**Background**

A garden brand that sells only online needs a robotic lawn mower for private gardens with banks and uneven ground. It goes to the owner by courier as one parcel. There is no dealer, so every return costs a second journey. The owner lays the boundary wire and connects the brand's existing charging station.

**Goals**

- Cut a strip at least 250 mm wide and travel at 30 m/min or more on level lawn.
- Let the owner set the cutting height without tools, at least from 30 to 50 mm.
- Climb a 30 degree bank.
- Run for 2 hours at a rated power of 85 W.
- Notice a collision, and notice being lifted. The blades must stop within 2 s of lifting or of pressing stop.
- Let the owner replace blades and battery with hand tools.

**Constraints**

- Volume: 10,000 a year. Factory cost aim: 260 euros, without the station.
- Size ready to mow: at most 660 x 530 x 320 mm. Mass: at most 20 kg.
- One person lifts it by a single grip, which must carry 180 N.
- Each driven wheel and its mounting must stand 8 N m when the wheel jams.
- It lives outdoors in rain, dust and clippings: IP54. It must meet EN 50636-2-107.
- It must survive courier handling in its carton.
- The supply is 25.9 V nominal, to suit the station's charger.
- The station has two contact heads, 6 mm across and 36 mm apart, 132 mm above the lawn. They project 40 mm beyond its buffer. The mower must make contact when it arrives up to 10 mm off sideways or 4 mm off in height.

The designer's answer:

**What the bank, the blade and the parcel ask**

I size all loads at 18 kg. The slope pull is 18 x 9.81 x sin 30° = 88 N. At a wheel radius of 117.5 mm, each of two driven wheels needs 88 x 0.1175 / 2 = 5.2 N m. A collision at 35 m/min (0.58 m/s) carries 0.5 x 18 x 0.58² = 3 J. The grip carries 177 N, inside the 180 N asked.

**1. Two driven wheels behind, two casters in front**

Four driven wheels would grip better. They add two gearmotors of 1.3 kg each, against the cost and mass limits, and they scuff the turf in turns. Two 235 mm rear wheels steer by their speed difference. Each tread has two staggered rows of 26 lugs, 5 mm high.

**2. One cutter, ahead of the axle**

Two small discs would need two motors, against the cost aim. One 280 mm cutting circle spans the strip. It cannot sit under the axle: the gearmotors' inner ends are 64 mm apart and the cutter motor's cup is 75 mm wide. The spindle therefore stands 175 mm ahead of the axle. The blade tips stay 159 mm behind the bumper's front.

**3. Wheel drives that stand a jam**

The bought gearmotor gives 5.5 N m rated and 8 N m at its 3 A limit. At 47 rpm the mower travels 47 x π x 0.235 = 35 m/min. If one wheel carries 88 N, the 12 mm shaft sees 88 x 32.5 / 170 = 17 MPa in bending at the gearbox face. At 8 N m, the four end-cap screws on a 30 mm radius take 8000 / (4 x 30) = 67 N each. A sintered steel hub passes the torque from the shaft's flats to a 24 mm hexagon in the glass-filled nylon wheel.

**4. A cutter that stops quickly**

A brushless motor of 0.22 N m at 3,000 rpm drives the head directly. Cutting torque is estimated at 0.2 N m, still to be tested. The tips run at 314 x 0.14 = 44 m/s. The head is only 124 mm across, so the rotating inertia stays near 0.0015 kg m². Braking at 0.5 N m takes 0.0015 x 314 / 0.5 = 0.94 s. The four blades are fixed stainless strips tempered to 42 HRC, so that a stone bends them and does not break them.

A drawn 2 mm steel pan travels with the cutter, and its skirt reaches 4 mm below the blades. I choose steel because a 10 g stone at tip speed carries 10 J. A fixed plastic guard surrounds the pan.

**5. Cutting height without tools**

Raising the whole chassis would move wheels, casters and charging contacts. I move only the cutter, from 25 to 60 mm. A Tr16x4 screw lifts a carrier on two 8 mm rods. Its lead angle, atan(4 / (π x 14)) = 5.2°, is below the friction angle of brass on steel, atan 0.15 = 8.5°, so it holds. The knob has eight clicks a turn, each 0.5 mm.

**6. The shell is the bumper**

Separate contact strips would leave gaps, so the whole shell floats on four sprung posts: 7 mm back, 3 mm to each side, 5 mm up and 4 mm down. The springs are preloaded to 44 N together, against the shell's 23 N, so it rests centred. Two sprung V blocks push it forward with 24 N, twice its pull on the bank (23 x sin 30° = 11.5 N). On the shell, microswitches read a push from the front or the sides, a lift and a load on top. A touch electrode reads a hand on the grip. A push from behind moves the shell only 1 mm and is not read. A steel rod loosely ties the posts of each side, as a back-up if a blow bends one.

**7. A dry body under a loose shell**

A tub and a middle cover form the sealed body. A die-cast tub would screen the boundary-wire coils and the touch electrode behind the handle, so tub and cover are glass-filled polypropylene with 4 mm walls. Silicone seals the joint. Lip seals close the wheel shafts and posts, a V-ring the knob, and a rubber ring wipes the cutter's cup.

The handle is part of the tub and spans 147 mm. With 180 N in its middle, simply supported, it sees 180 x 147 / 4 = 6.6 N m, or about 5 MPa.

**8. Supply and station**

Seven cells in series give 25.9 V. At 6.6 Ah the pack holds 171 Wh. Two sprung bronze plates, each 30 mm wide, stand behind a slot 76 x 16 mm in the nose. They give 3 mm before ribs stop them.

**How each family is made**

- Covers, wheels, cups, guards and the small plastic guides and mounts: injection moulded. The cost aim and 10,000 a year favour this. Wheels, end caps, forks and centring blocks are the same on both sides, so each needs one tool. Walls carry draft.
- Caster bearing seats: cored small, drilled to 21.4 mm, then reamed to 21.94 mm for 22 mm bearings.
- Treads and caster tyres: moulded over their wheels.
- Bumper, joint seal, cup seal and keys: pressed in rubber or silicone.
- Forks, blades, blade head and connecting rods: stamped. The blade shield is drawn.
- Posts, caster stems and lead screw: headed, with rolled grooves.
- Drive hubs and blade hub: sintered.
- Display window, panel seal and battery foam: die cut. Charging plates and the knob's spring: bent from strip. Coil springs: wound. Hatch axle, caster sleeves and spacers: sawn from stock.
- Bought: motors, battery, bearings, shaft seals, switches, display, latch, fasteners.

**Leads**

- Motor leads to the cutter have a loop for 35 mm of travel.
- Every lead from the middle cover has a service loop. The cover lifts over 100 mm with its leads plugged in.
- The stop button opens the motor relays. Twisting it out starts nothing; a key must be pressed.

**Order of assembly and service**

1. Fit the wheel drives and casters to the tub.
2. Fit the touch board, cup seal, cutter carrier and its seat, then the boards.
3. Build posts, switches, charging plates and control panel on the middle cover.
4. Lay the seal, plug in the leads, and screw the cover down.
5. Fit the knob, wheels, guards and cutter head.
6. Fit the battery, then press the finished shell on to its posts.

The battery lifts out through the hatch after four screws. For new blades, the owner removes one M8 nut, takes the head off and changes them on a bench.

**Check against the brief**

The model that follows still lacks the changes called for below; they hold up its release.

- Cutting width: not shown. The blades sweep 280 mm against 250, but the pan opens only 150 mm in front. Whether grass beside it rises again behind the skirt has to be tested, or the opening widened.
- Speed: met, 35 m/min by calculation against 30.
- Cutting height: met, 25 to 60 mm against 30 to 50, no tools.
- 30° bank: to be tested. Gravity alone needs 5.2 of the 5.5 N m rated. Rolling drag can push this into the short-term range, and grip is unproven. How long the motors stand that, and the driven wheels' share of the weight, must be worked out.
- 2 hours at 85 W: to be tested. Nominal capacity gives 171 / 85 = 2.0 h, with no reserve for an ageing pack. The 2.2 Ah cells must give way to 3 Ah ones of the same size: 3 x 3 x 25.9 / 85 = 2.7 h new, 2.2 h at 80% capacity.
- Collision and lift sensing: missed for a bump from behind, when reversing, and for one on a drive wheel, which stands 17 mm outside the shell; otherwise provided, with the response to be tested. A switched rubber strip must span the tail below the grip, behind tub and wheels, and the shell's arches must reach 17 + 3 (side play) + 2 (to spare) = 22 mm further out, past the wheels.
- Blade stop in 2 s: 0.94 s of braking by calculation; the whole chain is to be tested.
- Blades and battery with hand tools: met, with a screwdriver, hex key and two spanners.
- Size: met, 593 x 477 x 291 mm over wheel hubs, stop button and shell play, against 660 x 530 x 320. The tail strip may add up to 67 mm of length; the wider arches make the width 493 mm.
- Mass: met at the 18 kg rating, against 20. The pieces add up to an estimated 15.6 kg.
- Grip, 180 N: met, about 5 MPa against some 70 for the glass-filled polypropylene.
- 8 N m at a jammed wheel: to be tested. The end-cap screws carry only 67 N each, but the moulded wheel, end cap and tub are unproven.
- IP54, EN 50636-2-107 and courier handling: to be tested.
- 25.9 V: met. Station contacts: met by dimension in reach (40 mm against 37.6) and sideways (18 + 10 + 3 = 31 of 33 mm). In height, only 8 - 4 - 3 = 1 mm is to spare at the slot's edge; the tolerances from tread to shell must be summed against it.
- Cost: not costed. Moulded plastics, shared left and right tools, and a single cutter serve it. All parts must be priced against 260 euros before release.

**Weak spots I must still cure**

- Stopping within the shell's 7 mm would take 0.58² / (2 x 0.007) = 24 m/s², more than the tyres can give. The end of a hard collision is solid. A longer stroke would bring the wheel arches on to the treads. The blow's peak force has to be calculated, and the arches redrawn for the stroke it needs.
- The shell's edge is 74 mm above the lawn, and the pan's skirt is open in front and behind for grass. Foot protection is the hardest part of the standard. Upright steel fingers must divide both openings, too close for a child's foot; their spacing, and what it costs in cut, has to be tested. Stones can fly out there too, so rubber flaps must be tried.
- Fixed blades hit harder than swinging ones. Each must pivot on a single screw and fold back on a hit; head, inertia and stopping time then have to be worked out again.
- The spindle end hangs 9.5 mm below the cutting plane and brushes the stubble. A smooth, free-turning cap must cover it.
- There is no mechanical wheel brake. The stopped motors are shorted, so the mower can creep on a bank. Each gearmotor must get a spring-applied brake of 0.07 N m on its motor shaft: 7 N m at the wheel through 100:1, against 5.2 N m on the bank. It adds cost and draws current while the mower drives; whether it fits with its leads in the 64 / 2 = 32 mm behind each gearmotor has to be checked.
- The cutter motor sits in a closed plastic cup; its temperature is to be tested.

design.py (build123d, millimetres) builds the pieces and their assembly, and ends with product, the parts list, where each made piece names the folder of its shop programs. Its other words: bodies: what moves as one, the first standing still; joins: how the copies of a body hold; joints: a tree, each at 0 in the pose drawn; stops: copies that meet at the end of a range; couples: gears, screws, belts and cables; followers: pushed along until they touch; rolls: how it runs on the floor; springs: their two ends; cables: drawn only; order: each copy with the way it comes from, and how far; show: about six seconds of the product at work; along: threaded on before the wire is fixed; bends: pressed aside as the other moves; in_place: wound, tied or threaded where it sits; yearly: how many are made in a year; spec: the ratings, loads, sizes and flows of such a product; drives: what moves each axis. Part 1 of 3:

FILE: design.py
"""Robotic lawn mower: floating shell, two driven wheels, two casters, a four-blade cutter."""

from functools import cache
from math import asin, atan2, cos, degrees, hypot, radians, sin, tan

from build123d import *

# x runs forward from the drive axle, y to the mower's left, z up from the lawn.

# ---- Drive wheels
AXLE_Z = 117.5
TREAD_Y, TREAD_W = 170, 51                  # inner face and width
RIM_R, TREAD_R, LUGS, LUG_PHASE = 107.5, 112.5, 26, 131
SPOKES, SPOKE_PHASE = 5, 89
COVER_R, HUB_CAP_R, COVER_WALL = 111.5, 37, 2.2
WEB_Y, WEB_T, WHEEL_RIBS, HOOK_R, HOOK_W = 38, 4, 16, 100, 16    # the web's outer face, from the tread's inner one
DRIVE_HUB_Y, DRIVE_HUB_L, DRIVE_HUB_AF, DRIVE_HUB_PLAY = 186, 22, 24, 0.2

# ---- Shell
SHELL_WALL = 4
SKIRT_Z, SKIRT_TOP, BUMPER_T = 74, 108, 3.5
BUMPER_Z, BUMPER_H, BUMPER_X = 77, 29, 132.5
NOSE = [(285, 221), (330, 219), (365, 208), (400, 183), (434, 137), (460, 80), (471, 38), (474, 0)]    # the bumper's face
WALL_INSET, WALL_LEAN = 13.5, 3
# dome rows: x, height in the middle, half width, depth of the shoulder, how far the shoulder swells
DOME = [(-130, 262.5, 203, 67, 22), (-60, 266.5, 204, 64, 26), (10, 266.5, 206, 62, 29), (80, 263.5, 209, 66, 32), (150, 255.5, 212, 75, 31),
        (220, 244, 214, 93, 25), (290, 228, 215, 115, 13), (350, 211, 213, 137, -5), (405, 190, 209, 153, -29), (470, 156.5, 205, 150, -53)]
SPINE_REAR = [(-120, 258), (-100, 268), (-87, 273.5), (-73, 277.5), (-50, 279.5)]
SPINE_FRONT = [(25, 279.5), (47, 279), (109, 274.5), (191, 261), (270, 241.5), (345, 219), (402, 196), (434, 179), (475, 153)]
SPINE_HALF = [(-130, 97), (47, 91.5), (270, 75), (475, 58)]
ARCH_R, ARCH_FLARE = 130, 0.25
TAIL_LOW = (227, [(-114.5, 152), (-98, 177), (-70, 191), (-20, 202)])
TAIL_HIGH = (268, [(-92, 148), (-74, 167), (-45, 181), (5, 192)])
TAIL_TRIM = [(-114.5, 226.5), (-89, 208)]
CHEVRON = [(228, 100), (274, 162), (238, 207), (238, 300)]
SLOT_HALF, SLOT_Z = 38, (124, 140)
SHOULDER_R = 12
HATCH_X, HATCH_WALL, HATCH_GAP = (47, 270), 2.5, (1, 2)
HINGE_X, HINGE_Z, HATCH_OPEN, TROUGH_Z, TROUGH_HALF = 258, 235, 103, 220, 78.2
HINGE_LUG_Y, HINGE_BLOCK_Y = 58, 53
HINGE_SCREW_X, HINGE_HEEL_X = 253.5, 243.5                      # a fixing block's screw, and the rear end of its foot
LATCH_X, LATCH_D, LATCH_Z, STRIKER_Z = 53, 8, 260, 273
OPENING = [(50, 87), (243, 73.5)]                               # x and half width: the battery and its cover lift straight out
GRIP_X, GRIP_W, GRIP_HALF, GRIP_H = (63, 68.5, 74), 3.6, 23, 0.8    # ribs where the hatch is pressed
STUD_X, RIVET_X, RIVET_AT = 212, (145, 280), 0.27

# ---- Control panel
PANEL_X, PANEL_HALF, PANEL_Z, TOWER_Z = (-58.5, 18.5), 64, 281, 265
WINDOW, WINDOW_T = (-27.5, 6.5, -20, 40), 1.5
KEYS = [(-1, 50), (-25, 50), (-47, 33), (-47, 7), (-47, -18)]
KEY_SQUEEZE = 0.4                                   # at each end of a key's skirt
KEY_SWITCH_H, KEY_GAP = 2.5, 0.25                   # a PTS810 switch, and the air above it
STOP_AT, STOP_TRAVEL = (-11, -46), 3
RAIN_PINS = [(-39, -44), (-31, -44)]
RAIN_PIN = [(0, -9), (0.8, -9), (1, -8.6), (1, 0), (2.2, 0), (2.2, 0.7), (1.7, 1.2), (0, 1.2)]
PANEL_SCREWS = [(x, y) for x in (-51, 11) for y in (-56.5, 56.5)]

# ---- Shell float: four sprung posts carry the shell
LIFT, BUMP, SIDE = (-4, 5), (-7, 1), (-3, 3)        # 8 back, the wheel arches would meet the treads
POSTS = [(325, -100, 168), (325, 100, 168), (-30, -122, 222), (-30, 122, 222)]    # z: the top of the wiper in the middle cover
SOCKET_Z, CLAMP_SCREW_Y, CLAMP_T = 29, 21, 4.3      # heights above that
HEAD_Z, POST_HEAD_D, POST_HEAD_H, HEAD_PLAY = 26.5, 13, 7.5, 0.2
MOUNT_Z, MOUNT_HALF, MOUNT_FLANGE, MOUNT_THROAT, MOUNT_LIP = 12, 9.6, 12.5, 4.15, 2.5
LINK_Z, LINK_T, LINK_W, LINK_EYE, LINK_Y, LINK_SLOT = 6, 4, 16, 14, 95, 1.2    # the rods that tie each side's posts
CLIP_D, CLIP_T = 7, 0.9                             # DIN 6799
CLIP_PLAY = 0.4                                     # end room of the rods and the caster stems under their clips
WIPER_D, WIPER_T, CAM_L, CAM_R = 12, 3, 7, 9.2
SPRING_Z, SPRING_D, SPRING_WIRE, RING_R, RING_T = (-39, -24), 14, 1, 11, 3
CAGE_Z, CAGE_SCREWS = (SPRING_Z[0] - RING_T, SPRING_Z[1] + RING_T), [(-18, 0), (18, 0)]    # the two faces that hold a spring's rings
GUIDE_Z = CAGE_Z[1] + CLIP_T + LIFT[1]
CAM_Z = CAGE_Z[0] - CAM_L                           # the waist between a post's two cams
POST_CLIPS = (CAM_Z - CAM_L - CLIP_T, CAGE_Z[1], LINK_Z - CLIP_T, LINK_Z + LINK_T + CLIP_PLAY)
SWITCH_T, SWITCH_X, SWITCH_Y = 6.4, (-22, -2), (14.3, 24.3)    # a V4 microswitch, from the axis of its post
SWITCH_HOLES, ROLLER_Y, ROLLER_R, LEVER_Y = [(-16.75, 21.3), (-7.25, 21.3)], 5.9, 2, 10.9    # its holes lie 9.5 apart; its lever ends in a round

# ---- Shell centring: two sprung V blocks meet two pins of the shell; sizes from a pin's axis on its pad
CENTRERS, CENTRE_PIN_D, VEE = [(258, -126, 188), (258, 126, 188)], 12, 36
BLOCK_Z, BLOCK_TRAVEL, BLOCK_HALF, BLOCK_NECK, BLOCK_TAIL = (2.2, 7.2), 0.5 - BUMP[0], 11, 4, 2.3
RAMP_X, RAMP, LEVER_PRESS = -51, 3.2, 2.8           # the tail's ramp presses a switch's lever so far and no further
CENTRE_PAD = [(-16, -20, 5), (-16, 23, 5), (-45, 23, 5), (-81, 14, 5), (-81, -20, 5)]
RETURN_X, RETURN_D, RETURN_WIRE = (-47.5, -25.5), 9, 0.9
CENTRE_SEAT_X, CENTRE_SEAT_WALL = (-50.5, -18.5), 3
CENTRE_SCREWS, GROMMET_AT, GROMMET_HOLE = [(-35, -14.5), (-35, 14.5)], (-66, 7), 6

# ---- Base and middle cover
BASE_WALL, COVER_T = 4, 4
RIM_AT, RIM_SLOPE = (-118, 199), 6.5
DECK_AT, DECK_SLOPE = (-99, 226), 8.3
SUMP_Z, FLOOR_Z, SUMP_X = 66, 90, 20
RIM = [(422, 50, 40), (400, 108, 40), (338, 181, 30), (235, 181, 40), (150, 152, 60), (-58, 152, 12), (-72, 160, 12), (-98, 160, 8), (-118, 144, 5), (-118, 73.5, 5), (-70, 73.5, 14)]
DECK = [(385, 95, 20), (335, 164, 25), (238, 166, 40), (152, 143, 60), (-60, 143, 12), (-74, 154, 10), (-99, 154, 8), (-99, 77, 5), (-66, 77, 17)]
HANDLE_X, HANDLE_Z, HANDLE_HALF = -93, (136, 169), 73
# x, y and outward direction of the lugs that join base and cover
LID_SCREWS = [(x, s * y, s * a) for x, y, a in [(-44, 158.5, 90), (48, 158.5, 90), (130, 158.5, 90), (275, 187.5, 90), (375, 147.5, 40), (417, 81.5, 21)] for s in (-1, 1)]
LID_DOWELS, DOWEL_D = [(90, s * 158.5, s * 90) for s in (-1, 1)], 4    # two more lugs, where pins locate the cover
TAIL_SCREWS, COLUMN_Z, TAIL_PAD_Z = [(-80, y) for y in (-138, -94, 94, 138)], 198, 224.5    # through the deck into columns of the base
CONSOLE, CONSOLE_Z = (38, 230, 84), 216      # under the hatch
BATTERY, BATTERY_X = (57, 133, 69), 94       # 7S3P of 18650 cells
BATTERY_PLUG_Y, BATTERY_PLUG_D = -50, 20     # the pack drops on to a socket in the floor of its well
BATTERY_LID_Z, PAD_T = (2.6, 5.5), 4         # above the console
BATTERY_SCREWS = [(BATTERY_X + dx, y) for dx in (-20, 20) for y in (-74, 74)]
POWER_AT, USB_AT = (215, 61), (215, -61)
PLATE_X, PLATE_Y, PLATE_Z, PLATE_HOLES = 394, 18, 149, (8, 17)  # charging plates behind the nose slot
PLATE_HOLE_D = (4.3, 3.1)
LEAD_FORK = (200, 110, 122)                  # holds the long lead on each side
SLACK_R = 20                                 # service loops: the middle cover lifts over 100 with its leads plugged in
PLATE_STRIP = dict(runs=[40, 26], angles=[-90], t=0.8, r=1.6, width=30)
PLATE_STOP_Y, PLATE_GIVE = (10, 26), 3       # ribs of the base stand so far behind the plates

# ---- Wheel drives, measured outward from the middle
PAD_Y, MOTOR_FACE_Y, MOTOR_TAIL_Y, MOTOR_HOLE_D = 158, 163, 32, 47
CAP_SCREWS_R, MOTOR_SCREWS_R, SHAFT_D, SHAFT_AF = 30, 17.5, 12, 9

# ---- Casters
CASTER_X, CASTER_Y, TRAIL, CASTER_R, CASTER_W = 306, 157, 20, 31, 26
FORK_T, FORK_HALF, FORK_Z, FORK_L, FORK_EYE, STEM_HOLE_D = 2.5, 15, 74.5, 32, 8, 8.1
CASTER_BEARING_Z, SLEEVE_D, SLEEVE_BORE = (83, 111), 10, 6.4
BEARING_W, BEARING_SEAT_D, SEAT_DRILL_D = 7, 21.94, 21.4        # seats of 608 bearings, drilled and reamed
CASTER_CLIP_Z = CASTER_BEARING_Z[1] + BEARING_W + CLIP_PLAY

# ---- Cutter, drawn at a cutting height of 50
CUTTER_X, CUT_Z, CUT_RANGE, CUT_R = 175, 50, (25, 60), 140
BLADES, BLADE_SCREWS_R, BLADE_W, BLADE_T, BLADE_BEVEL = 4, (24, 54), 24, 1.5, 20
HEAD_R, HEAD_T, GUARD_T = 62, 3, 4           # a light head: with its blades it stops in a second
SHIELD_R, SHIELD_T, SHIELD_BEND, SHIELD_HOLE_D, SHIELD_Z = CUT_R + 3, 2, 8, 26, CUT_Z - 4    # the skirt reaches below the blades
SHIELD_GAP, SHIELD_WINDOWS, SHIELD_WINDOWS_R, SHIELD_WINDOW_D = 150, 6, 100, 44
CUP_Z0, CUP_Z1, CUP_R, LID_T = 69, 172, 36.6, 3.5
CUTTER_SCREWS_R, SHIELD_SCREWS_R, CARRIER_SCREWS_R, NUT_SCREWS_R = 22, 26, 42, 15.5
ROD_Y, ROD_Z, GUIDE_L = 54, 95.5, 30.5
SEAT_Z, SEAT_R, SEAT_Y = (104, 201), 45, 24
SEAT_SCREWS = [(sx * 42, sy * 59) for sx in (-1, 1) for sy in (-1, 1)]
GASKET_SCREWS_R, GASKET_Z, GUARD_SCREWS_R, GUIDE_BORE = 47.5, 96.2, 141, 8.2
LEAD_D, LEAD, LEAD_RELIEF, NUT_Z, STOP_WASHER_T = 16, 4, (11.5, 4.5), (-7, 5), 1.5    # Tr16x4 of DIN 103
KNOB_R, KNOB_Z, KNOB_NOTCHES, KNOB_AF, KNOB_HUB_Z, KNOB_SEAL_W = 24, (220.6, 240), 8, 8, 222, 4.5
LOCK_AT, LOCK_HOLES, LOCK_HOLE_D = (134.4, -22.5, 219), (4, 11), 2.4
LOCK_STRIP = dict(runs=[36, 2, 1.6], angles=[45, -90], t=0.5, r=2, width=8)

# ---- Boards: origin on the underside, outline, screw holes and sockets
BOARD_T = 1.6
MAIN = dict(at=(-4, 0, 150), outline=[(42, -115), (42, 115), (-42, 115), (-42, -115)], holes=[(x, y) for x in (-36, 36) for y in (-108, 0, 108)], hole=3.2,
            sockets=dict(battery=(30, -88), power=(30, 88), cutter=(8, -92), nose=(8, 92), usb=(-14, -96), stop=(-14, -22), panel=(-14, 24), touch=(-34, 16),
                         right=(-32, -66), left=(-32, 66), right_encoder=(-33, -46), left_encoder=(-33, 46), right_lift=(-32, -88), left_lift=(-32, 88)))
DRIVER = dict(at=(290, 0, 104), outline=[(35, -45), (35, 45), (-35, 45), (-35, -45)], holes=[(x, y) for x in (-30, 30) for y in (-40, 40)], hole=3.2,
              sockets=dict(motor=(-27, 6), hall=(-28, -16), main=(0, -37)))
NOSE_BOARD = dict(at=(372, 0, 104), outline=[(16, -98), (16, 98), (-16, 98), (-16, -98)], holes=[(0, -68), (0, 0), (0, 68)], hole=3.2,
                  sockets=dict(main=(-9, 20), plus=(10, 18), minus=(10, -18), right_lift=(-10, -56), left_lift=(-10, 56), right_bump=(-10, -42), left_bump=(-10, 42)))
DISPLAY = dict(at=(0, 0, 271.4), outline=[(15, -28), (15, 49), (7, 51), (7, 60), (-42, 60), (-42, 48), (-55, 48), (-55, -28)], holes=[(-37, 44), (11, 44), (11.2, -24), (-47, -5.5)], hole=2.4,
               sockets=dict(main=(-20, 24), rain=(-34, -20)))
TOUCH = dict(at=(-62.5, 0, 176), outline=[(14, -30), (14, 30), (-6, 30), (-6, 35), (-14, 35), (-14, -35), (-6, -35), (-6, -30)], holes=[], sockets=dict(main=(-6, 18)))    # stands upright

# ---------------------------------------------------------------- shapes that many pieces use

def cut(*shapes):
    add(list(shapes), mode=Mode.SUBTRACT)


def sign(y):
    return 1 if y > 0 else -1


def slope(angle):
    return tan(radians(angle))


def polygon(points, plane=Plane.XY):
    return Face(Wire.make_polygon([plane.from_local_coords(p) for p in points]))


def section(points):
    """Half a section of (radius, z), to revolve about Z."""
    return polygon(points, Plane.XZ)


def turned(points):
    return Solid.revolve(section(points), 360, Axis.Z)


def across(points, y0, y1):
    """A side outline of (x, z), drawn from y0 to y1."""
    return Solid.extrude(polygon(points, Plane.XZ.offset(-y0)), (0, y1 - y0, 0))


def brick(x0, x1, y0, y1, z0, z1):
    return Solid.make_box(abs(x1 - x0), abs(y1 - y0), abs(z1 - z0), Plane((min(x0, x1), min(y0, y1), min(z0, z1))))


def outline(corners, inset=0, plane=Plane.XY):
    """A closed outline through (x, y, corner radius), anticlockwise, set in by inset."""
    bends = []
    for before, (x, y, r), after in zip(corners[-1:] + corners[:-1], corners, corners[1:] + corners[:1]):
        here = Vector(x, y)
        a, b = (here - Vector(*before[:2])).normalized(), (Vector(*after[:2]) - here).normalized()
        turn = atan2(a.cross(b).Z, a.dot(b))
        left = Vector(-a.Y - b.Y, a.X + b.X).normalized()
        here += left * (inset / cos(turn / 2))
        radius = max(r - inset * (1 if turn > 0 else -1), 0.4)
        run, bulge = radius * tan(abs(turn) / 2), radius * (1 / cos(turn / 2) - 1) * (1 if turn > 0 else -1)
        bends.append([plane.from_local_coords(p) for p in (here - a * run, here + left * bulge, here + b * run)])
    return Wire([e for bend, following in zip(bends, bends[1:] + bends[:1]) for e in (Edge.make_three_point_arc(*bend), Edge.make_line(bend[2], following[0]))])


def oblong(x0, x1, y0, y1, r):
    return [(x1, y0, r), (x1, y1, r), (x0, y1, r), (x0, y0, r)]


def both_sides(half):
    return half + [(x, -y, *rest) for x, y, *rest in half[::-1]]


def drafted(corners, root, tip, draft=1, inset=0):
    """A boss or pocket that has this outline at its tip and widens to its root."""
    return Solid.make_loft([outline(corners, inset - abs(tip - root) * slope(draft), Plane.XY.offset(root)), outline(corners, inset, Plane.XY.offset(tip))], True)


def peg(x, y, d, root, tip, draft=1):
    """A round boss or hole along Z, d across at its tip."""
    plane = Plane((x, y, root), z_dir=(0, 0, tip - root))
    return Solid.make_cone(d / 2 + abs(tip - root) * slope(draft), d / 2, abs(tip - root), plane) if draft else Solid.make_cylinder(d / 2, abs(tip - root), plane)


def pilot(x, y, screw, mouth, depth):
    """The cored hole for a thread-forming screw, with its lead-in; depth is signed."""
    r, way = 0.39 * screw, 1 if depth > 0 else -1
    return Pos(x, y, mouth) * turned([(0, -way), (r + 0.5, -way), (r + 0.5, 0), (r, 0.5 * way), (r - 0.1, depth), (0, depth)])


def lead_in(x, y, d, mouth, size):
    """The chamfer at the mouth of a bore of d; size is signed, into the bore."""
    return Pos(x, y, mouth) * turned([(0, -size), (d / 2 + abs(size), -size), (d / 2 + abs(size), 0), (d / 2, size), (0, size)])


def rib(a, b, t, root, tip, draft=0.6):
    """A rib from a to b in plan, t thick at its tip."""
    plane = Plane((*a, 0), x_dir=(a[1] - b[1], b[0] - a[0], 0), z_dir=(b[0] - a[0], b[1] - a[1], 0))
    foot = t / 2 + abs(tip - root) * slope(draft)
    return Solid.extrude(polygon([(-foot, root), (foot, root), (t / 2, tip), (-t / 2, tip)], plane), (b[0] - a[0], b[1] - a[1], 0))


def polar(r, angle, x=0, y=0):
    return x + r * cos(radians(angle)), y + r * sin(radians(angle))


def ring_of(r, count, start=0, x=0, y=0):
    return [polar(r, start + 360 * k / count, x, y) for k in range(count)]


def pair(shape):
    """A feature of the left side, and its mirror image on the right."""
    return [shape, shape.mirror(Plane.XZ)]


def along_y(x, z):
    """Turns a piece's Z to the mower's left, at (x, z)."""
    return Location((x, 0, z), (-90, 0, 0))


def d_section(d, af):
    """A shaft's section with two flats."""
    return (Face(Wire.make_circle(d / 2)) & Face.make_rect(2 * d, af)).face()


def d_lead_in(d, af, mouth, size, land=0.2):
    """The chamfer at the mouth of a sintered bore with two flats; it ends in a land, for the punch."""
    return Solid.make_loft([(Pos(0, 0, z) * d_section(d + 2 * more, af + 2 * more)).outer_wire() for z, more in ((mouth, land + abs(size)), (mouth + size, land))], True)


def hexagon(af, z=0):
    return polygon(ring_of(af / 2 / cos(radians(30)), 6), Plane.XY.offset(z))


def bent_strip(runs, angles, t, r, width):
    """A strip along +X on z = 0, bent up (+) or down (-) between its straight runs."""
    sides, here, way = ([], []), Vector(0, -width / 2, 0), 0
    ahead = lambda a: Vector(cos(radians(a)), 0, sin(radians(a)))
    for run, angle in zip(runs, angles + [0]):
        end = here + ahead(way) * run
        for side, lift in zip(sides, (0, t)):
            side.append(Edge.make_line(here + ahead(way + 90) * lift, end + ahead(way + 90) * lift))
        radius = r + t if angle > 0 else -r
        centre = end + ahead(way + 90) * radius
        if angle:
            for side, lift in zip(sides, (0, t)):
                side.append(Edge.make_three_point_arc(*[centre - ahead(way + 90 + angle * f) * (radius - lift) for f in (0, 0.5, 1)]))
        way += angle
        here = centre - ahead(way + 90) * radius
    ends = [Edge.make_line(sides[0][k] @ f, sides[1][k] @ f) for k, f in ((0, 0), (-1, 1))]
    return Solid.extrude(Face(Wire(sides[0] + sides[1] + ends)), (0, width, 0))


# ---------------------------------------------------------------- shell, hatch, bumper

def nose_line(inset, z):
    """The curve round the nose, from the left side to the right."""
    points = [Vector(*p) for p in NOSE + [(x, -y) for x, y in NOSE[-2::-1]]]
    run = [sum((b - a).length for a, b in zip(points[:k], points[1:])) for k in range(len(points))]
    face = Edge.make_spline(points, [Vector(1, 0), Vector(-1, 0)], parameters=run, scale=False)
    steps = [k / 24 for k in range(25)]
    points = [face.position_at(t) + face.tangent_at(t).cross(Vector(0, 0, 1)) * inset + Vector(0, 0, z) for t in steps]
    return Edge.make_spline(points, [Vector(v * face.length, 0) for v in (1, -1)], parameters=steps, scale=False)


def plan(inset, z, rear):
    nose = nose_line(inset, z)
    left, right = nose @ 0, nose @ 1
    return Wire([nose, *Wire.make_polygon([right, (rear, right.Y, z), (rear, left.Y, z), left], close=False).edges()])


def dome(inset):
    sections = []
    for k, (x, crown, half, depth, swell) in enumerate(DOME):
        before, after = DOME[max(k - 1, 0)], DOME[min(k + 1, len(DOME) - 1)]
        top, half, low = crown - inset * hypot(1, (after[1] - before[1]) / (after[0] - before[0])), half - inset, crown - depth
        quarter = Edge.make_bezier((x, 0, top), (x, 0.5 * half, top), (x, 0.8 * half, top + swell), (x, half, top - 0.1 * depth), (x, half, low))
        left = [quarter.position_at(j / 12) for j in range(13)]
        arch = Edge.make_spline([Vector(p.X, -p.Y, p.Z) for p in left[:0:-1]] + left, parameters=list(range(25)))
        sections.append(Wire([arch, *Wire.make_polygon([left[-1], (x, half + 6, -20), (x, -half - 6, -20), (x, -half, low)], close=False).edges()]))
    return Solid.make_loft(sections)


def tail(inset):
    """What the leaning rear face and its two rounded corners leave."""
    (z0, low), (z1, high) = TAIL_LOW, TAIL_HIGH
    sections = []
    for z in (90, 300):
        f = (z - z0) / (z1 - z0)
        left = [Vector(a[0] + f * (b[0] - a[0]) + inset * dx, a[1] + f * (b[1] - a[1]) - inset * dy, z) for a, b, (dx, dy) in zip(low, high, [(1.15, 0.5), (0.8, 0.8), (0.35, 1.05), (0.2, 1.05)])]
        corner = Edge.make_spline(left, parameters=[0, 1, 2, 3.5])
        flank = Edge.make_line(left[-1], (600, 330, z))
        ends = [Edge.make_line(p, (p.X, -p.Y, z)) for p in (left[0], flank @ 1)]
        sections.append(Wire([corner, flank, *ends, corner.mirror(Plane.XZ), flank.mirror(Plane.XZ)]))
    return Solid.make_loft(sections, True)


def flank_plane(inset):
    toe = 0.03 + 0.002 * inset    # a little shallower toward the chevron, where the wall would be too thick
    return Plane((170, 201 - 0.72 * inset, 125), x_dir=(1, toe, 0), z_dir=(toe, -1, -0.05))


def chevron_relief():
    # Thins the wall behind the chevron's upper arm
    pad = polygon([(66, -17), (109, -17), (108, 105), (67, 105)], flank_plane(SHELL_WALL).offset(-0.5))
    return (Solid.extrude(pad, (0, -8, 0)) & dome(SHELL_WALL + 0.3)).solid()


def scoop(inset):
    """The sunk flank that ends in a chevron."""
    flank = flank_plane(inset)
    chevron = CHEVRON[:2] + [(CHEVRON[1][0], 300)] if inset else CHEVRON    # inside it runs straight up, to leave the core
    edge = lambda out: [(x - 170 + 0.5 * inset + 1.5 * out, z - 125) for x, z in chevron] + [(-400, 175), (-400, -25)]
    return Solid.make_loft([polygon(edge(out), flank.offset(-out)).outer_wire() for out in (0, 20)], True)


def spine(inset, x0, x1):
    """The raised band along the top, from x0 to x1."""
    curves = []
    for points, ends in ((SPINE_REAR, [Vector(1, 0, 0.55), Vector(1, 0, 0)]), (SPINE_FRONT, [Vector(1, 0, 0), Vector(1, 0, -0.7)])):
        top = Edge.make_spline([Vector(x, -120, z) for x, z in points], ends)
        curves.append(Edge.make_spline([top @ (k / 12) + (top % (k / 12)).cross(Vector(0, -inset, 0)) for k in range(13)], ends))
    rear, front = curves
    under = Wire.make_polygon([front @ 1, ((front @ 1).X, -120, 140), ((rear @ 0).X, -120, 140), rear @ 0], close=False)
    band = Solid.extrude(Face(Wire([rear, Edge.make_line(rear @ 1, front @ 0), front, *under.edges()])), (0, 240, 0))
    heights = (279, 279, 241.5, 160)
    sides = [Wire.make_polygon([(x, s * (half - inset + (top - z) * slope(14)), z) for s, z in ((1, top - 40), (1, top + 20), (-1, top + 20), (-1, top - 40))]) for (x, half), top in zip(SPINE_HALF, heights)]
    lean = 1 if x0 < HATCH_X[0] - 10 or x0 > HATCH_X[1] - 10 else 0
    return (band & Solid.make_loft(sides) & across([(x0 - 3.4 * lean, 140), (x1 + 3.4 * lean, 140), (x1 - 0.5 * lean, 300), (x0 + 0.5 * lean, 300)], -150, 150)).solid()


def soft_spine(x0, x1):
    """The band with its two upper edges rounded."""
    band = spine(0, x0, x1)
    tops = [f for f in band.faces() if f.normal_at().Z > 0.6]
    return band.fillet(2.2, [e for f in tops for e in f.edges() if abs((e @ 0.5).Y) > 50])


def arch(inset, inner_y, outer_y):
    """The flared wheel arch, with its leg down to the skirt."""
    sections = []
    for y in (inner_y, outer_y):
        r = ARCH_R - 1.03 * inset + (220 - y) * ARCH_FLARE
        front, rear = polar(r, 2, 0, AXLE_Z), polar(r, 150, 0, AXLE_Z)
        corners = [(front[0], y, front[1]), (front[0] + 80 * slope(2), y, front[1] - 80), (-60, y, front[1] - 80), (rear[0], y, rear[1])]
        sections.append(Wire([Edge.make_three_point_arc(corners[3], (0, y, AXLE_Z + r), corners[0]), *Wire.make_polygon(corners, close=False).edges()]))
    return Solid.make_loft(sections, True)


def skirt(inset):
    steps = [(BUMPER_T - 0.9 + inset, SKIRT_Z - 12), (BUMPER_T + inset, SKIRT_TOP - 0.3 * inset), (6 + 0.8 * inset, 113 - 0.75 * inset), (28, 127 - 1.2 * inset)]
    return Solid.make_loft([plan(i, z, 60) for i, z in steps], True)


def nose_wall(inset):
    return Solid.make_loft([plan(WALL_INSET + inset + (z - 120) * slope(WALL_LEAN), z, -200) for z in (105, 295)], True)


def hinge_trough(inset):
    return drafted(oblong(HINGE_X - 16, HATCH_X[1] + HATCH_GAP[1] - 0.3, -TROUGH_HALF, TROUGH_HALF, 0.8), 260, TROUGH_Z - inset, 1, -inset)


def latch_shelf(inset):
    return drafted(oblong(LATCH_X - 5.8, LATCH_X + 12, -16, 16, 3), 276, LATCH_Z - inset, 1, -inset)


@cache
def shell_body(inset):
    """The shell as a solid, set in by inset."""
    rear, front = (-125, HATCH_X[0] - HATCH_GAP[0] - inset), (HATCH_X[1] - 1 + inset, 480)
    bands = [spine(inset, *x) if inset else soft_spine(*x) for x in (rear, front)]
    with BuildPart() as body:
        add(dome(inset))
        add(tail(inset), mode=Mode.INTERSECT)
        cut(*pair(scoop(inset)))
        add(nose_wall(inset), mode=Mode.INTERSECT)
        crown = max(body.faces(), key=lambda f: f.area * (f.center().Z > 200))
        fillet([e for e in crown.edges() if abs((e @ 0.5).Y) < 5 or e.length > 50 and (e @ 0.5).X < 230], SHOULDER_R - inset * 5 / 8)
        add([bands[0] & tail(inset + 0.6), bands[1] & nose_wall(inset + 0.6)])
        add(skirt(inset))
        cut(hinge_trough(inset), latch_shelf(inset))
    return body.part.solid()


def tail_trim():
    (x0, z0), (x1, z1) = TAIL_TRIM
    return across([(-260, z0), (x0, z0), (x1 + (x1 - x0), z1 + (z1 - z0)), (0, SKIRT_Z), (600, SKIRT_Z), (600, 0), (-260, 0)], -300, 300)


def arch_face():
    """All that lies outside the arches' edges, which lean in for draft."""
    return Solid.extrude(polygon([(221.6, 40), (218, 260), (260, 260), (260, 40)], Plane.YZ.offset(-200)), (350, 0, 0))


def rivet_places():
    """Where the bumper's rivets stand, the two at the nose first, with Z out of the bumper's face."""
    z = BUMPER_Z + BUMPER_H / 2
    line = nose_line(0, z)
    nose = [Location(Plane(line @ t, x_dir=line % t, z_dir=Vector(0, 0, 1).cross(line % t))) for t in (RIVET_AT, 1 - RIVET_AT)]
    return nose + [Location((x, s * NOSE[0][1], z), (-90 * s, 0, 0)) for x in RIVET_X for s in (1, -1)]


def nose_slot():
    return Location((0, 0, 0), (0, 90, 0)) * drafted(oblong(-SLOT_Z[1], -SLOT_Z[0], -SLOT_HALF, SLOT_HALF, 6), 560, 440, 1.5)


def stud_holes():
    """In the skirt's straight sides, for the bumper's studs and rivets."""
    return [h for x in (STUD_X, *RIVET_X) for h in pair(along_y(x, BUMPER_Z + BUMPER_H / 2) * peg(0, 0, 5, 225, 211, 0.6))]


def panel_window():
    (x0, x1), clear = PANEL_X, 0.5
    return drafted(oblong(x0 - BUMP[1] - clear, x1 - BUMP[0] + clear, -PANEL_HALF - SIDE[1] - clear, PANEL_HALF + SIDE[1] + clear, 4), 290, 272, 1)


def hatch_opening():
    ((rear, wide), (front, narrow)), tongue = OPENING, LATCH_X + LATCH_D / 2 + 2.5
    return drafted([(front, -narrow, 5), (front, narrow, 5), (rear, wide, 6), (rear, 23, 3), (tongue, 23, 3), (tongue, -23, 3), (rear, -23, 3), (rear, -wide, 6)], 290, 205, 0)


@cache
def shell_skin():
    with BuildPart() as skin:
        add(shell_body(0))
        add(pair(arch(0, 165, 224)))
        add(Solid.make_loft([plan(0.3, SKIRT_Z - 1, 100), plan(0.4, BUMPER_Z - 0.8, 100), plan(BUMPER_T + 1, BUMPER_Z - 0.2, 100)], True))    # lip under the bumper
        cut(shell_body(SHELL_WALL))
        cut(*pair(arch(SHELL_WALL, 160, 230)))
        cut(tail_trim(), *pair(arch_face()))
    return skin.part


def post_socket(x, y, z):
    # Two screw bosses, and the ribs that rest on a rubber mount
    foot, root = z + SOCKET_Z, z + 70
    with BuildPart() as socket:
        add([peg(x, y + s * CLAMP_SCREW_Y, 5.8, root, foot + 0.2, 0.7) for s in (-1, 1)])
        add([rib((x, y - CLAMP_SCREW_Y + 2.2), (x, y + CLAMP_SCREW_Y - 2.2), 1.5, root, foot + 0.6), *(rib((x - BUMP[1] - 9, y + d), (x - BUMP[0] + 9, y + d), 1.5, root, foot) for d in (-5, 5))])
        add([rib((x - 8, y + s * CLAMP_SCREW_Y), (x + 8, y + s * CLAMP_SCREW_Y), 1.2, root, foot + 0.6, 0.5) for s in (-1, 1)])
        cut(*[pilot(x, y + s * CLAMP_SCREW_Y, 2.9, foot + 0.2, 15.5 if x > 0 and s * y > 0 else 18) for s in (-1, 1)])
    return socket.part


def centring_pin(x, y, z):
    # A hollow pin that stands in a centring block's V at every height of the shell
    tip, r = z + BLOCK_Z[1] - LIFT[1] - 4, CENTRE_PIN_D / 2
    with BuildPart() as pin:
        with Locations((x, y, tip)):
            add(turned([(r - 2.1, 0), (r - 1, 0), (r, 1.2), (r + 0.5, 55), (r - 2.6, 55)]))
    return pin.part


@cache
def shell_moulding():
    with BuildPart() as shell:
        add(shell_skin())
        add([b & dome(SHELL_WALL / 2) for b in [post_socket(*p) for p in POSTS] + [centring_pin(*p) for p in CENTRERS]])
        cut(*pair(chevron_relief()))
        cut(panel_window(), hatch_opening(), peg(LATCH_X, 0, LATCH_D, LATCH_Z + 1, LATCH_Z - 5, 0), *[peg(HINGE_SCREW_X, s * HINGE_BLOCK_Y, 3.2, TROUGH_Z + 1, TROUGH_Z - 5, 0) for s in (-1, 1)])
    return shell.part


def make_shell():
    with BuildPart() as shell:
        add(shell_moulding())
        cut(nose_slot(), *stud_holes(), *[place * peg(0, 0, 5, 1, -9, 0) for place in rivet_places()[:2]])
    return shell.part


def hinge_pin(d, y0, y1):
    return along_y(HINGE_X, HINGE_Z) * peg(0, 0, d, y0, y1, 0)


@cache
def hatch_moulding():
    x0, x1 = HATCH_X
    lug = along_y(HINGE_X, HINGE_Z) * Rot(-90, 0, 0) * Solid.make_loft([Face.make_rect(w, t, Plane.XY.offset(h)).outer_wire() for w, t, h in ((9, 3, 4.6), (12, 3.4, -14))], True)
    with BuildPart() as hatch:
        add(soft_spine(x0, x1))
        cut(spine(HATCH_WALL, x0 - 5, x1 + 5), dome(-0.6))
        add([Pos(0, s * HINGE_LUG_Y) * lug & spine(1, x0, x1) for s in (-1, 1)])
        add(peg(LATCH_X, 0, 9, PANEL_Z, STRIKER_Z + 1.5) & spine(1, x0, x1))
        crest = spine(-GRIP_H, x0, x1)
        add([(drafted(oblong(x - GRIP_W / 2, x + GRIP_W / 2, -GRIP_HALF, GRIP_HALF, 1.5), 270, PANEL_Z, 3) & crest) - spine(1, x0, x1) for x in GRIP_X])
    return hatch.part


def make_hatch():
    with BuildPart() as hatch:
        add(hatch_moulding())
        cut(hinge_pin(3.1, -70, 70))
    return hatch.part


def make_hatch_axle():
    # The walls of the hinge trough keep it in
    with BuildPart() as axle:
        Cylinder(1.5, 2 * TROUGH_HALF - 1)
    return axle.part


def make_hatch_block():
    # Z runs along the axle; X is forward and Y down. Its heel bears when the open hatch is pushed against its stop
    down, back, heel = HINGE_Z - TROUGH_Z, HINGE_SCREW_X - HINGE_X, HINGE_HEEL_X - HINGE_X
    corners = [(back + 3.4, down, 0.5), (heel, down, 0.5), (heel + 3, down - 12, 2), (-2, -4, 3), (4.5, -3.5, 3.4), (3, 3, 2)]
    foot = [(back + 3.2, down, 0.5), (heel + 0.3, down, 0.5), (heel + 1.1, down - 3, 1), (back - 2.9, down - 3, 1), (back - 2.9, down - 10.6, 1), (back + 3.2, down - 10.6, 1)]
    with BuildPart() as block:
        add([drafted(corners, 0, z, 0.5, 0.03) for z in (-1.8, 1.8)])
        add([boss for z in (-3.2, 3.2) for boss in (peg(0, 0, 6.4, 0, z), drafted(foot, 0, z, 0.5, 0.05))])
        Cylinder(1.55, 8, mode=Mode.SUBTRACT)
        cut(block_pilot())
    return block.part


def block_pilot():
    return Location((HINGE_SCREW_X - HINGE_X, HINGE_Z - TROUGH_Z, 0), (-90, 0, 0)) * pilot(0, 0, 2.9, 0, -9.6)


def make_bumper():
    stud = turned([(0, 209.5), (1.6, 209.5), (3.3, 213.6), (2.4, 213.6), (2.4, 219), (0, 219)])
    with BuildPart() as bumper:
        add(Solid.make_loft([plan(i, BUMPER_Z + z, BUMPER_X) for i, z in ((0.8, 0), (0.15, 1.2), (0, BUMPER_H / 2), (0.15, BUMPER_H - 1.5), (1.2, BUMPER_H))], True))
        cut(Solid.make_loft([plan(BUMPER_T - 0.95, SKIRT_Z - 12, 60), plan(BUMPER_T - 0.05, SKIRT_TOP, 60)], True))
        add(pair(along_y(STUD_X, BUMPER_Z + BUMPER_H / 2) * stud))
        cut(*[place * turned([(0, -5), (2.5, -5), (2.5, -1.4), (4.8, -1.4), (4.8, 1), (0, 1)]) for place in rivet_places()])
    return bumper.part


# ---------------------------------------------------------------- base and middle cover

def rim_z(x):
    return RIM_AT[1] - (x - RIM_AT[0]) * slope(RIM_SLOPE)


def deck_z(x):
    return DECK_AT[1] - (x - DECK_AT[0]) * slope(DECK_SLOPE)


def rim_plane(rise=0):
    return Plane((0, 0, rim_z(0) + rise), x_dir=(1, 0, -slope(RIM_SLOPE)), z_dir=(slope(RIM_SLOPE), 0, 1))


def on_rim(half, inset, rise):
    """A plan outline laid on the sloping joint between base and cover."""
    return outline([(x / cos(radians(RIM_SLOPE)), y, r) for x, y, r in both_sides(half)], inset, rim_plane(rise))


def rim_slab(inset, low, high):
    return Solid.extrude(Face(on_rim(RIM, inset, low)), (0, 0, high - low))


def above_rim(rise=0):
    return across([(-300, rim_z(-300) + rise), (600, rim_z(600) + rise), (600, 400), (-300, 400)], -300, 300)


def base_side(inset):
    """The base seen from the side: round tail, sump, and the floor over the cutter."""
    x = lambda z: RIM_AT[0] + (RIM_AT[1] - z) * slope(2.5) + inset
    low, floor = SUMP_Z + inset, FLOOR_Z + inset
    curve = Edge.make_bezier((x(145), -250, 145), (x(112), -250, 112), (-92 + inset, -250, low), (-70, -250, low))
    corners = [(-70, low), (SUMP_X - 3 - inset, low), (SUMP_X - inset, floor), (500, floor), (500, 260), (x(260), 260), (x(145), 145)]
    return Solid.extrude(Face(Wire([curve, *Wire.make_polygon([(a, -250, b) for a, b in corners], close=False).edges()])), (0, 500, 0))


@cache
def base_body(inset):
    """The tub as a solid, set in by inset; it runs on above the rim."""
    sections = []
    for rise in (12, -150):
        lean = -rise * slope(2)
        half = RIM[:-3] + [(-138, 128, 5), (-138, 73.5 + 0.6 * rise * slope(2), 5), (-70 - rise * slope(4.5), 73.5 + 0.6 * rise * slope(2), 14)]
        sections.append(on_rim(half, inset + lean, rise))
    return (Solid.make_loft(sections, True) & base_side(inset)).solid()


def handle_gap():
    """The room for the hand above the handle bar."""
    z = HANDLE_Z[1]
    return Solid.make_loft([polygon([(-180, -w), (x, -w), (x, w), (-180, w)], Plane.XY.offset(h)).outer_wire() for x, w, h in ((HANDLE_X - 0.2, HANDLE_HALF, z), (HANDLE_X + 1.2, HANDLE_HALF + 0.45, z + 40))], True)


def handle():
    (z0, z1), w = HANDLE_Z, HANDLE_HALF + 2.5
    bar = across([(-130, z0), (HANDLE_X - 1.5, z0), (HANDLE_X + 0.5, z1 + 40), (-130, z1 + 40)], -w, w) & base_side(0)
    hollow = [drafted(oblong(-112.3, HANDLE_X - 4.6, y - 23.6, y + 23.6, 1), z0 - 1, z1 - BASE_WALL + 0.6, 0.6) for y in (-50, 0, 50)]
    return bar.cut(handle_gap(), *hollow)


def rim_lug(x, y, angle, root, tip):
    return Location((x, y, 0), (0, 0, angle)) * drafted(oblong(-9.5, 4.6, -4.6, 4.6, 4.3), root, tip)


def seal_ring(width, low, high):
    middle = BASE_WALL / 2
    return rim_slab(middle - width / 2, low, high) - rim_slab(middle + width / 2, low - 1, high + 1)


def motor_pad():
    # The face that a motor end cap is screwed to, on the left
    bosses = [peg(x, y, 7.8, 146.5, PAD_Y) for x, y in ring_of(CAP_SCREWS_R, 4, 45)]
    return along_y(0, AXLE_Z) * peg(0, 0, MOTOR_HOLE_D + 8, 146.5, PAD_Y).fuse(*bosses)


def motor_holes():
    return [along_y(0, AXLE_Z) * h for h in [peg(0, 0, MOTOR_HOLE_D - 0.2, PAD_Y + 1, 141, 0.5), *(pilot(x, y, 3.5, PAD_Y, -10) for x, y in ring_of(CAP_SCREWS_R, 4, 45))]]


def board_holes(board):
    x0, y0, z = board["at"]
    return [(x0 + x, y0 + y, z) for x, y in board["holes"]]


@cache
def base_moulding():
    floor, (low, high), rod_boss = FLOOR_Z + BASE_WALL, CASTER_BEARING_Z, CUP_Z1 + LID_T - GUIDE_L + CUT_RANGE[0] - CUT_Z
    sump = lambda x: SUMP_Z if x < SUMP_X else FLOOR_Z
    cutter = lambda points: [(CUTTER_X + x, y) for x, y in points]
    seats, gaskets, guards, rods = cutter(SEAT_SCREWS), cutter(ring_of(GASKET_SCREWS_R, 4, 45)), cutter(ring_of(GUARD_SCREWS_R, 4, 45)), cutter([(0, -ROD_Y), (0, ROD_Y)])
    small = board_holes(DRIVER) + board_holes(NOSE_BOARD)
    nose, plate_back = RIM[0][0], PLATE_X + PLATE_STRIP["runs"][0] + PLATE_STRIP["r"]
    with BuildPart() as base:
        add(base_body(0))
        add([handle(), *pair(motor_pad()), *[peg(x, y, 8.4, rim_z(x) + 3, rim_z(x) - 14) for x, y, _ in LID_SCREWS + LID_DOWELS]])
        add([rib((x, y), polar(-9, a, x, y), 3, rim_z(x) + 3, rim_z(x) - 13.5) for x, y, a in LID_SCREWS + LID_DOWELS])
        add([rib((nose - 3, s * y), (plate_back - PLATE_GIVE, s * y), 2.4, rim_z(nose) + 3, rim_z(nose) - 20) for y in PLATE_STOP_Y for s in (-1, 1)])
        cut(base_body(BASE_WALL), above_rim())
        cut(seal_ring(2, -2.2, 1), *[pilot(x, y, 4.2, rim_z(x) + 0.3, -12.3) for x, y, _ in LID_SCREWS])
        for x, y, _ in LID_DOWELS:    # a round hole on the right, a slot on the left
            r, slot = DOWEL_D / 2 + 0.08, 0.6 * (y > 0)
            cut(drafted(oblong(x - r, x + r, y - r - slot, y + r + slot, r - 0.05), rim_z(x) + 1, rim_z(x) - 8, 0.5))
        add([peg(x, y, 12, SUMP_Z, COLUMN_Z - 13, 1.5) & base_side(BASE_WALL / 2) for x, y in TAIL_SCREWS] + [peg(x, y, 8.6, COLUMN_Z - 14, COLUMN_Z) for x, y in TAIL_SCREWS])
        cut(*[peg(x, y, 6.8, SUMP_Z - 1, COLUMN_Z - 16, 1.5) for x, y in TAIL_SCREWS], *[pilot(x, y, 4.2, COLUMN_Z, -13) for x, y in TAIL_SCREWS])
        add([Pos(CASTER_X, s * CASTER_Y) * turned([(0, low), (14.2, low), (14.4, FLOOR_Z + 1), (14.2, floor), (13.9, high + 7), (0, high + 7)]) for s in (-1, 1)])
        add([rib((CASTER_X + a[0], s * (CASTER_Y + a[1])), (CASTER_X + b[0], s * (CASTER_Y + b[1])), 2.2, floor - 1, high) for s in (-1, 1) for a, b in (((-12, 0), (-40, 0)), ((0, -12), (0, -40)))])
        add([rib((x0, y), (x1, y), 2.2, floor - 1, floor + 19) for x0, x1 in [(44, 345)] for y in (-82, 82)] + [rib((x, -y), (x, y), 2.2, floor - 1, floor + 20) for x, y in ((45, 147), (108, 147), (244, 177), (344, 167))])
        add([peg(x, y, 11, sump(x) + 1, z - 10, 1.5) for x, y, z in board_holes(MAIN)] + [peg(x, y, 6.5, z - 11, z) for x, y, z in board_holes(MAIN)])
        add([peg(x, y, 6.5, floor - 1, z) for x, y, z in small] + [peg(x, y, 8.6, floor - 1, z) for points, z in ((seats, SEAT_Z[0]), (guards, floor + 10)) for x, y in points])
        add([peg(x, y, 6.5, FLOOR_Z + 2, z) for x, y in gaskets for z in (GASKET_Z, FLOOR_Z - 4)] + [peg(x, y, 13, floor - 1, rod_boss) for x, y in rods])
        cut(*[peg(x, y, 5.6, sump(x) - 1, z - 13, 1.5) for x, y, z in board_holes(MAIN)], *[pilot(x, y, 2.9, z, -9) for x, y, z in board_holes(MAIN) + small])
        cut(*[pilot(x, y, 4.2, SEAT_Z[0], -11) for x, y in seats], *[pilot(x, y, 4.2, FLOOR_Z, 11) for x, y in guards], *[pilot(x, y, 2.9, GASKET_Z, -8.7) for x, y in gaskets])
        cut(*[hole for x, y in rods for hole in (peg(x, y, 8.06, 130, ROD_Z, 0), lead_in(x, y, 8.06, rod_boss, -0.6))], Pos(CUTTER_X, 0) * turned([(0, 85), (39.3, 85), (39, FLOOR_Z + 2), (39.3, 99), (0, 99)]))
        x, y, z = LEAD_FORK
        add(pair(rib((x, y - 8), (x, y + 8), 2.2, floor - 1, z + 8)))
        cut(*pair(drafted(oblong(x - 4, x + 4, y - 3, y + 3, 0.5), z + 9, z - 3)))
        # the touch board hangs in two slotted ribs behind the handle
        x, _, z = TOUCH["at"]
        add([rib((x - 4, y), (x + 5, y), 2.2, 100, z + 13) & base_body(BASE_WALL / 2) for y in (-31.6, 31.6)])
        cut(across([(x - 0.1, z + 6), (x + BOARD_T + 0.1, z + 6), (x + BOARD_T + 0.3, z + 14), (x - 0.3, z + 14)], -36, 36))
        # reamed seats of two 608 bearings: a light press, and the stem's collar and clip keep each on its shoulder
        r, ledge, lower, top = BEARING_SEAT_D / 2, SEAT_DRILL_D / 2, low + BEARING_W, high + BEARING_W
        seat = [(0, low - 1), (11.5, low - 1), (11.5, low), (r, low + 0.5), (r, lower), (ledge, lower), (9.8, lower + (ledge - 9.8) * slope(31)), (9.8, FLOOR_Z + 2),
                (10, high - (ledge - 10) * slope(31)), (ledge, high), (r, high), (r, top - 0.5), (11.5, top), (11.5, top + 1), (0, top + 1)]
        cut(*[Pos(CASTER_X, s * CASTER_Y) * turned(seat) for s in (-1, 1)])
    return base.part


def make_base():
    with BuildPart() as base:
        add(base_moulding())
        cut(*[h for hole in motor_holes() for h in pair(hole)])
    return base.part


def make_seal_strip():
    # It stands 0.6 proud of its groove: squeezed by a fifth
    with BuildPart() as seal:
        add(seal_ring(1.3, -2.2, 0.6))
    return seal.part


def panel_outline():
    return oblong(*PANEL_X, -PANEL_HALF, PANEL_HALF, 4)


def battery_outline(more):
    return oblong(BATTERY_X - BATTERY[0] / 2 - more, BATTERY_X + BATTERY[0] / 2 + more, -BATTERY[1] / 2 - more, BATTERY[1] / 2 + more, 6 + more)


def battery_well(grown):
    return drafted(battery_outline(0.5), CONSOLE_Z + 1, CONSOLE_Z - BATTERY[2] - grown, 0.6, -grown)

@cache
def cover_body(inset):
    """The middle cover as a solid, set in by inset; it runs on below the rim."""
    x0, x1, half = CONSOLE
    above_deck = across([(x, deck_z(x) - inset) for x in (-200, 500)] + [(500, 400), (-200, 400)], -300, 300)
    with BuildPart() as body:
        add(Solid.make_loft([on_rim(DECK, inset + rise * slope(2), rise) for rise in (-60, 40)], True) - above_deck)
        add([drafted(oblong(x0, x1, -half, half, 12), 160, CONSOLE_Z - inset, 2, inset), drafted(panel_outline(), 200, TOWER_Z - inset, 1, inset)])
        add(drafted(oblong(370, PLATE_X + 21, -36, 36, 5), 130, PLATE_Z - inset, 2, inset))
        x, y, z = CENTRERS[1]
        add(pair(Pos(x, y) * drafted(CENTRE_PAD, 160, z - inset, 2, inset)))
        cut(battery_well(inset))
    return body.part.solid()


def cage_places():
    """Each switch block has its switch on the inner side of its post."""
    return [Location((x, y, z), (0, 0, 180 * (y > 0))) for x, y, z in POSTS]


def cage_switch():
    """A lift switch in its block: upright, so that the cams run along its lever and under its round."""
    return Location((0, 0, CAM_Z), (0, 90, 0))


def lift_switches():
    return [place * cage_switch() for place in cage_places()]


def cage_screws():
    return [(x + dx, y + dy, z + CAGE_Z[1]) for x, y, z in POSTS for dx, dy in CAGE_SCREWS]


def block_places():
    """The right block lies the other way up, so that both ramps face inward."""
    return [Pos(x, y, z + sum(BLOCK_Z) / 2) * Rot(180 * (y < 0), 0, 0) for x, y, z in CENTRERS]


def bump_switches():
    """On the deck, each with its lever's round 0.1 from a centring block's ramp."""
    y = LEVER_PRESS - BLOCK_TAIL
    x = RAMP_X - (y - ROLLER_R + BLOCK_TAIL) - (ROLLER_R + 0.1) * 2 ** 0.5
    return [place * Location((x, y + ROLLER_Y, 0), (180, 0, 0)) for place in block_places()]


def switch_screws(places, rise):
    """The screw holes of these switches, at this height above their middle."""
    return [tuple((place * Pos(x, y)).position + Vector(0, 0, rise)) for place in places for x, y in SWITCH_HOLES]


def on_pads(*points):
    """These points of the left centring pad and their mirror images, the right pad's first."""
    return [(x + dx, y + sign(y) * dy, z) for x, y, z in CENTRERS for dx, dy in points]


def block_ways():
    """Where a centring block passes its seat's two end walls: x from, x to, half width."""
    (rear, front), wall = CENTRE_SEAT_X, CENTRE_SEAT_WALL
    return [(rear, rear + wall, BLOCK_TAIL), (front - wall, front, BLOCK_NECK)]


def ear_z(x):
    return rim_z(x) + COVER_T + 0.8


def post_guides():
    """x, y and the two ends of each post's bore; a wiper lies on the upper one."""
    return [(x, y, z + GUIDE_Z, z - WIPER_T) for x, y, z in POSTS]


def make_middle_cover():
    collar, seal_face, (lock_x, lock_y, lock_z) = POST_CLIPS[2] + LIFT[0], KNOB_HUB_Z - KNOB_SEAL_W, LOCK_AT
    room = cover_body(COVER_T)
    with BuildPart() as cover:
        add(cover_body(0) & above_rim(1))
        add([rim_slab(0, 0, COVER_T), *[rim_lug(x, y, a, rim_z(x) - 3, ear_z(x)) & above_rim() for x, y, a in LID_SCREWS + LID_DOWELS]])
        add(battery_well(COVER_T + 1) - above_rim(2))
        cut(room, battery_well(0))
        cut(*[peg(x, y, 4.6, rim_z(x) + 6, rim_z(x) - 2, 0) for x, y, _ in LID_SCREWS])
        add([Pos(x, y, rim_z(x)) * turned([(0, -6), (DOWEL_D / 2 - 0.9, -6), (DOWEL_D / 2 - 0.05, -4.5), (DOWEL_D / 2, 1), (0, 1)]) for x, y, _ in LID_DOWELS])
        add([peg(x, y, 9.6, deck_z(x) - COVER_T / 2, tip) for x, y in TAIL_SCREWS for tip in (TAIL_PAD_Z, COLUMN_Z)])
        cut(*[peg(x, y, 4.6, end, deck_z(x) - COVER_T / 2, 0.6) for x, y in TAIL_SCREWS for end in (TAIL_PAD_Z + 1, COLUMN_Z - 1)])
        for x, y, low, high in post_guides():
            deck, top = deck_z(x) - COVER_T / 2, high + WIPER_T
            add(Pos(x, y) * turned([(0, low), (6.8, low), (7, deck), (8.4, deck), (8.2, top + collar), (0, top + collar)]))
            add([rib((x - dx, y - dy), (x + dx, y + dy), 2, deck + COVER_T / 2, top + CAGE_Z[1]) & room for dx, dy in ((CAGE_SCREWS[1][0], 0), (0, RING_R))])    # hold the upper support ring
            cut(peg(x, y, 15, top + CAGE_Z[1] - 1, low), peg(x, y, WIPER_D, top + collar + 1, high, 0), lead_in(x, y, WIPER_D, top + collar, -0.5), peg(x, y, GUIDE_BORE, low - 1, top, 0))
        hung, stood, pad = cage_screws(), switch_screws(bump_switches(), -SWITCH_T / 2), CENTRERS[0][2]
        add([peg(x, y, 4.8, pad - 2, tip) for x, y, z in stood for tip in (z, z - 9)] + [peg(x, y, 6.2, z - 2, z - 9) for x, y, z in on_pads(*CENTRE_SCREWS)])
        add([drafted(oblong(x + x0, x + x1, y - half, y + half, 0.5), z - 1, z + BLOCK_Z[0] - 0.05, 0) for x, y, z in CENTRERS for x0, x1, half in block_ways()])
        cut(*[pilot(x, y, 2.2, z, -7.5) for x, y, z in stood], *[pilot(x, y, 2.9, z, -7.5) for x, y, z in on_pads(*CENTRE_SCREWS)])
        add([peg(x, y, 6.2, deck_z(x) - 1.5, z) for x, y, z in hung] + [peg(x, y, 7, CONSOLE_Z - 1, CONSOLE_Z - 11) for x, y in BATTERY_SCREWS])
        add([peg(CUTTER_X, 0, 20, CONSOLE_Z - 1, seal_face), drafted(oblong(lock_x, lock_x + 14, lock_y - 2.2, lock_y + 2.2, 1), CONSOLE_Z - 1, lock_z), *[peg(lock_x + LOCK_HOLES[0], lock_y, 5, CONSOLE_Z - 1, z) for z in (lock_z, lock_z - 8.5)]])
        add([peg(lock_x + LOCK_HOLES[1], lock_y, 2.2, lock_z - 1, lock_z + 1.2), *[peg(PLATE_X + PLATE_HOLES[1], s * PLATE_Y, 2.8, PLATE_Z - 1, PLATE_Z + 2) for s in (-1, 1)]])
        cut(*[pilot(x, y, 2.9, z, 8.5) for x, y, z in hung], *[pilot(x, y, 2.9, CONSOLE_Z, -9) for x, y in BATTERY_SCREWS], pilot(lock_x + LOCK_HOLES[0], lock_y, 2.2, lock_z, -6.8))
        cut(peg(CUTTER_X, 0, 12, CONSOLE_Z - COVER_T - 1, seal_face + 1), lead_in(CUTTER_X, 0, 12.1, CONSOLE_Z - COVER_T, 1))    # 1 clear of the lead screw all round
        x, _, z = TOUCH["at"]
        add([rib((x - 1.5, y), (x + 4.5, y), 2, deck_z(x) - 3, z + 14.1) for y in (-8, 8)])    # holds the touch board down
        through = lambda corners, z: drafted(corners, z + 1, z - COVER_T - 1, 0)
        cut(through(oblong(POWER_AT[0] - 6.4, POWER_AT[0] + 6.4, POWER_AT[1] - 9.55, POWER_AT[1] + 9.55, 0.4), CONSOLE_Z), through(oblong(PANEL_X[0] + 13, PANEL_X[1] - 13, -58, 58, 4), TOWER_Z))
        holes = [(*USB_AT, 16, CONSOLE_Z), (BATTERY_X, BATTERY_PLUG_Y, BATTERY_PLUG_D, CONSOLE_Z - BATTERY[2])] + [(x, y, 3.2, TOWER_Z) for x, y in PANEL_SCREWS] + [(PLATE_X + PLATE_HOLES[0], s * PLATE_Y, 4.3, PLATE_Z) for s in (-1, 1)]
        holes += [(x, y, GROMMET_HOLE, z) for x, y, z in on_pads(GROMMET_AT)]
        cut(*[peg(x, y, d, z + 1, z - COVER_T - 1, 0) for x, y, d, z in holes])
    return cover.part


def battery_lid_outline():
    return oblong(BATTERY_X - 33.5, BATTERY_X + 33.5, -79.5, 79.5, 7)


def make_battery_cover():
    with BuildPart() as lid:
        add(drafted(battery_lid_outline(), *BATTERY_LID_Z))
        add([peg(x, y, 6.4, BATTERY_LID_Z[0] + 1, 0) for x, y in BATTERY_SCREWS])
        add([rib((BATTERY_X + dx, -76), (BATTERY_X + dx, 76), 1.6, BATTERY_LID_Z[1] - 1, 20) for dx in (-27, 0, 27)])    # keep it flat on its foam
        cut(*[peg(x, y, 3.2, BATTERY_LID_Z[1] + 1, -1, 0) for x, y in BATTERY_SCREWS])
    return lid.part


def make_battery_pad():
    # A foam frame that seals the well; its middle bar holds the pack down
    with BuildPart() as pad:
        extrude(Face(outline(battery_lid_outline(), -0.5), [outline(oblong(BATTERY_X + x, BATTERY_X + x + 23, -63, 63, 4)) for x in (-27, 4)]), PAD_T)
        with Locations(*BATTERY_SCREWS):
            Cylinder(3.4, 3 * PAD_T, mode=Mode.SUBTRACT)
    return pad.part


# ---------------------------------------------------------------- drive wheel: Z is its axis, z = 0 the tread's inner face

def at_hooks(shape):
    return [Rot(0, 0, a) * shape for a in range(0, 360, 90)]


def make_wheel():
    web, hub, inside = WEB_Y - WEB_T, DRIVE_HUB_Y - TREAD_Y + 3, RIM_R - 4.3
    with BuildPart() as wheel:
        revolve(section([(0, web), (inside, web), (inside + 0.6, 0), (RIM_R - 0.3, 0), (RIM_R, TREAD_W / 2), (RIM_R - 0.3, TREAD_W), (inside + 0.3, TREAD_W), (inside, WEB_Y), (0, WEB_Y)]), Axis.Z)
        loft([hexagon(DRIVE_HUB_AF + 7, hub), hexagon(DRIVE_HUB_AF + 7.6, web + 1)])
        add([rib(a, b, 2.6, web + 1, hub + 1) for a, b in zip(ring_of(14, WHEEL_RIBS, 180 / WHEEL_RIBS), ring_of(inside + 2, WHEEL_RIBS, 180 / WHEEL_RIBS))])
        revolve(section([(60, web + 1), (60.2, hub + 2), (62.6, hub + 2), (62.8, web + 1)]), Axis.Z)
        extrude(hexagon(DRIVE_HUB_AF + DRIVE_HUB_PLAY), TREAD_W, mode=Mode.SUBTRACT)
        loft([hexagon(DRIVE_HUB_AF + DRIVE_HUB_PLAY + 2, hub), hexagon(DRIVE_HUB_AF + DRIVE_HUB_PLAY, hub + 1)], mode=Mode.SUBTRACT)
        cut(*at_hooks(drafted(oblong(HOOK_R - 3.6, HOOK_R + 0.1, -HOOK_W / 2 - 0.4, HOOK_W / 2 + 0.4, 0.4), WEB_Y + 1, web - 0.5)))
    return wheel.part
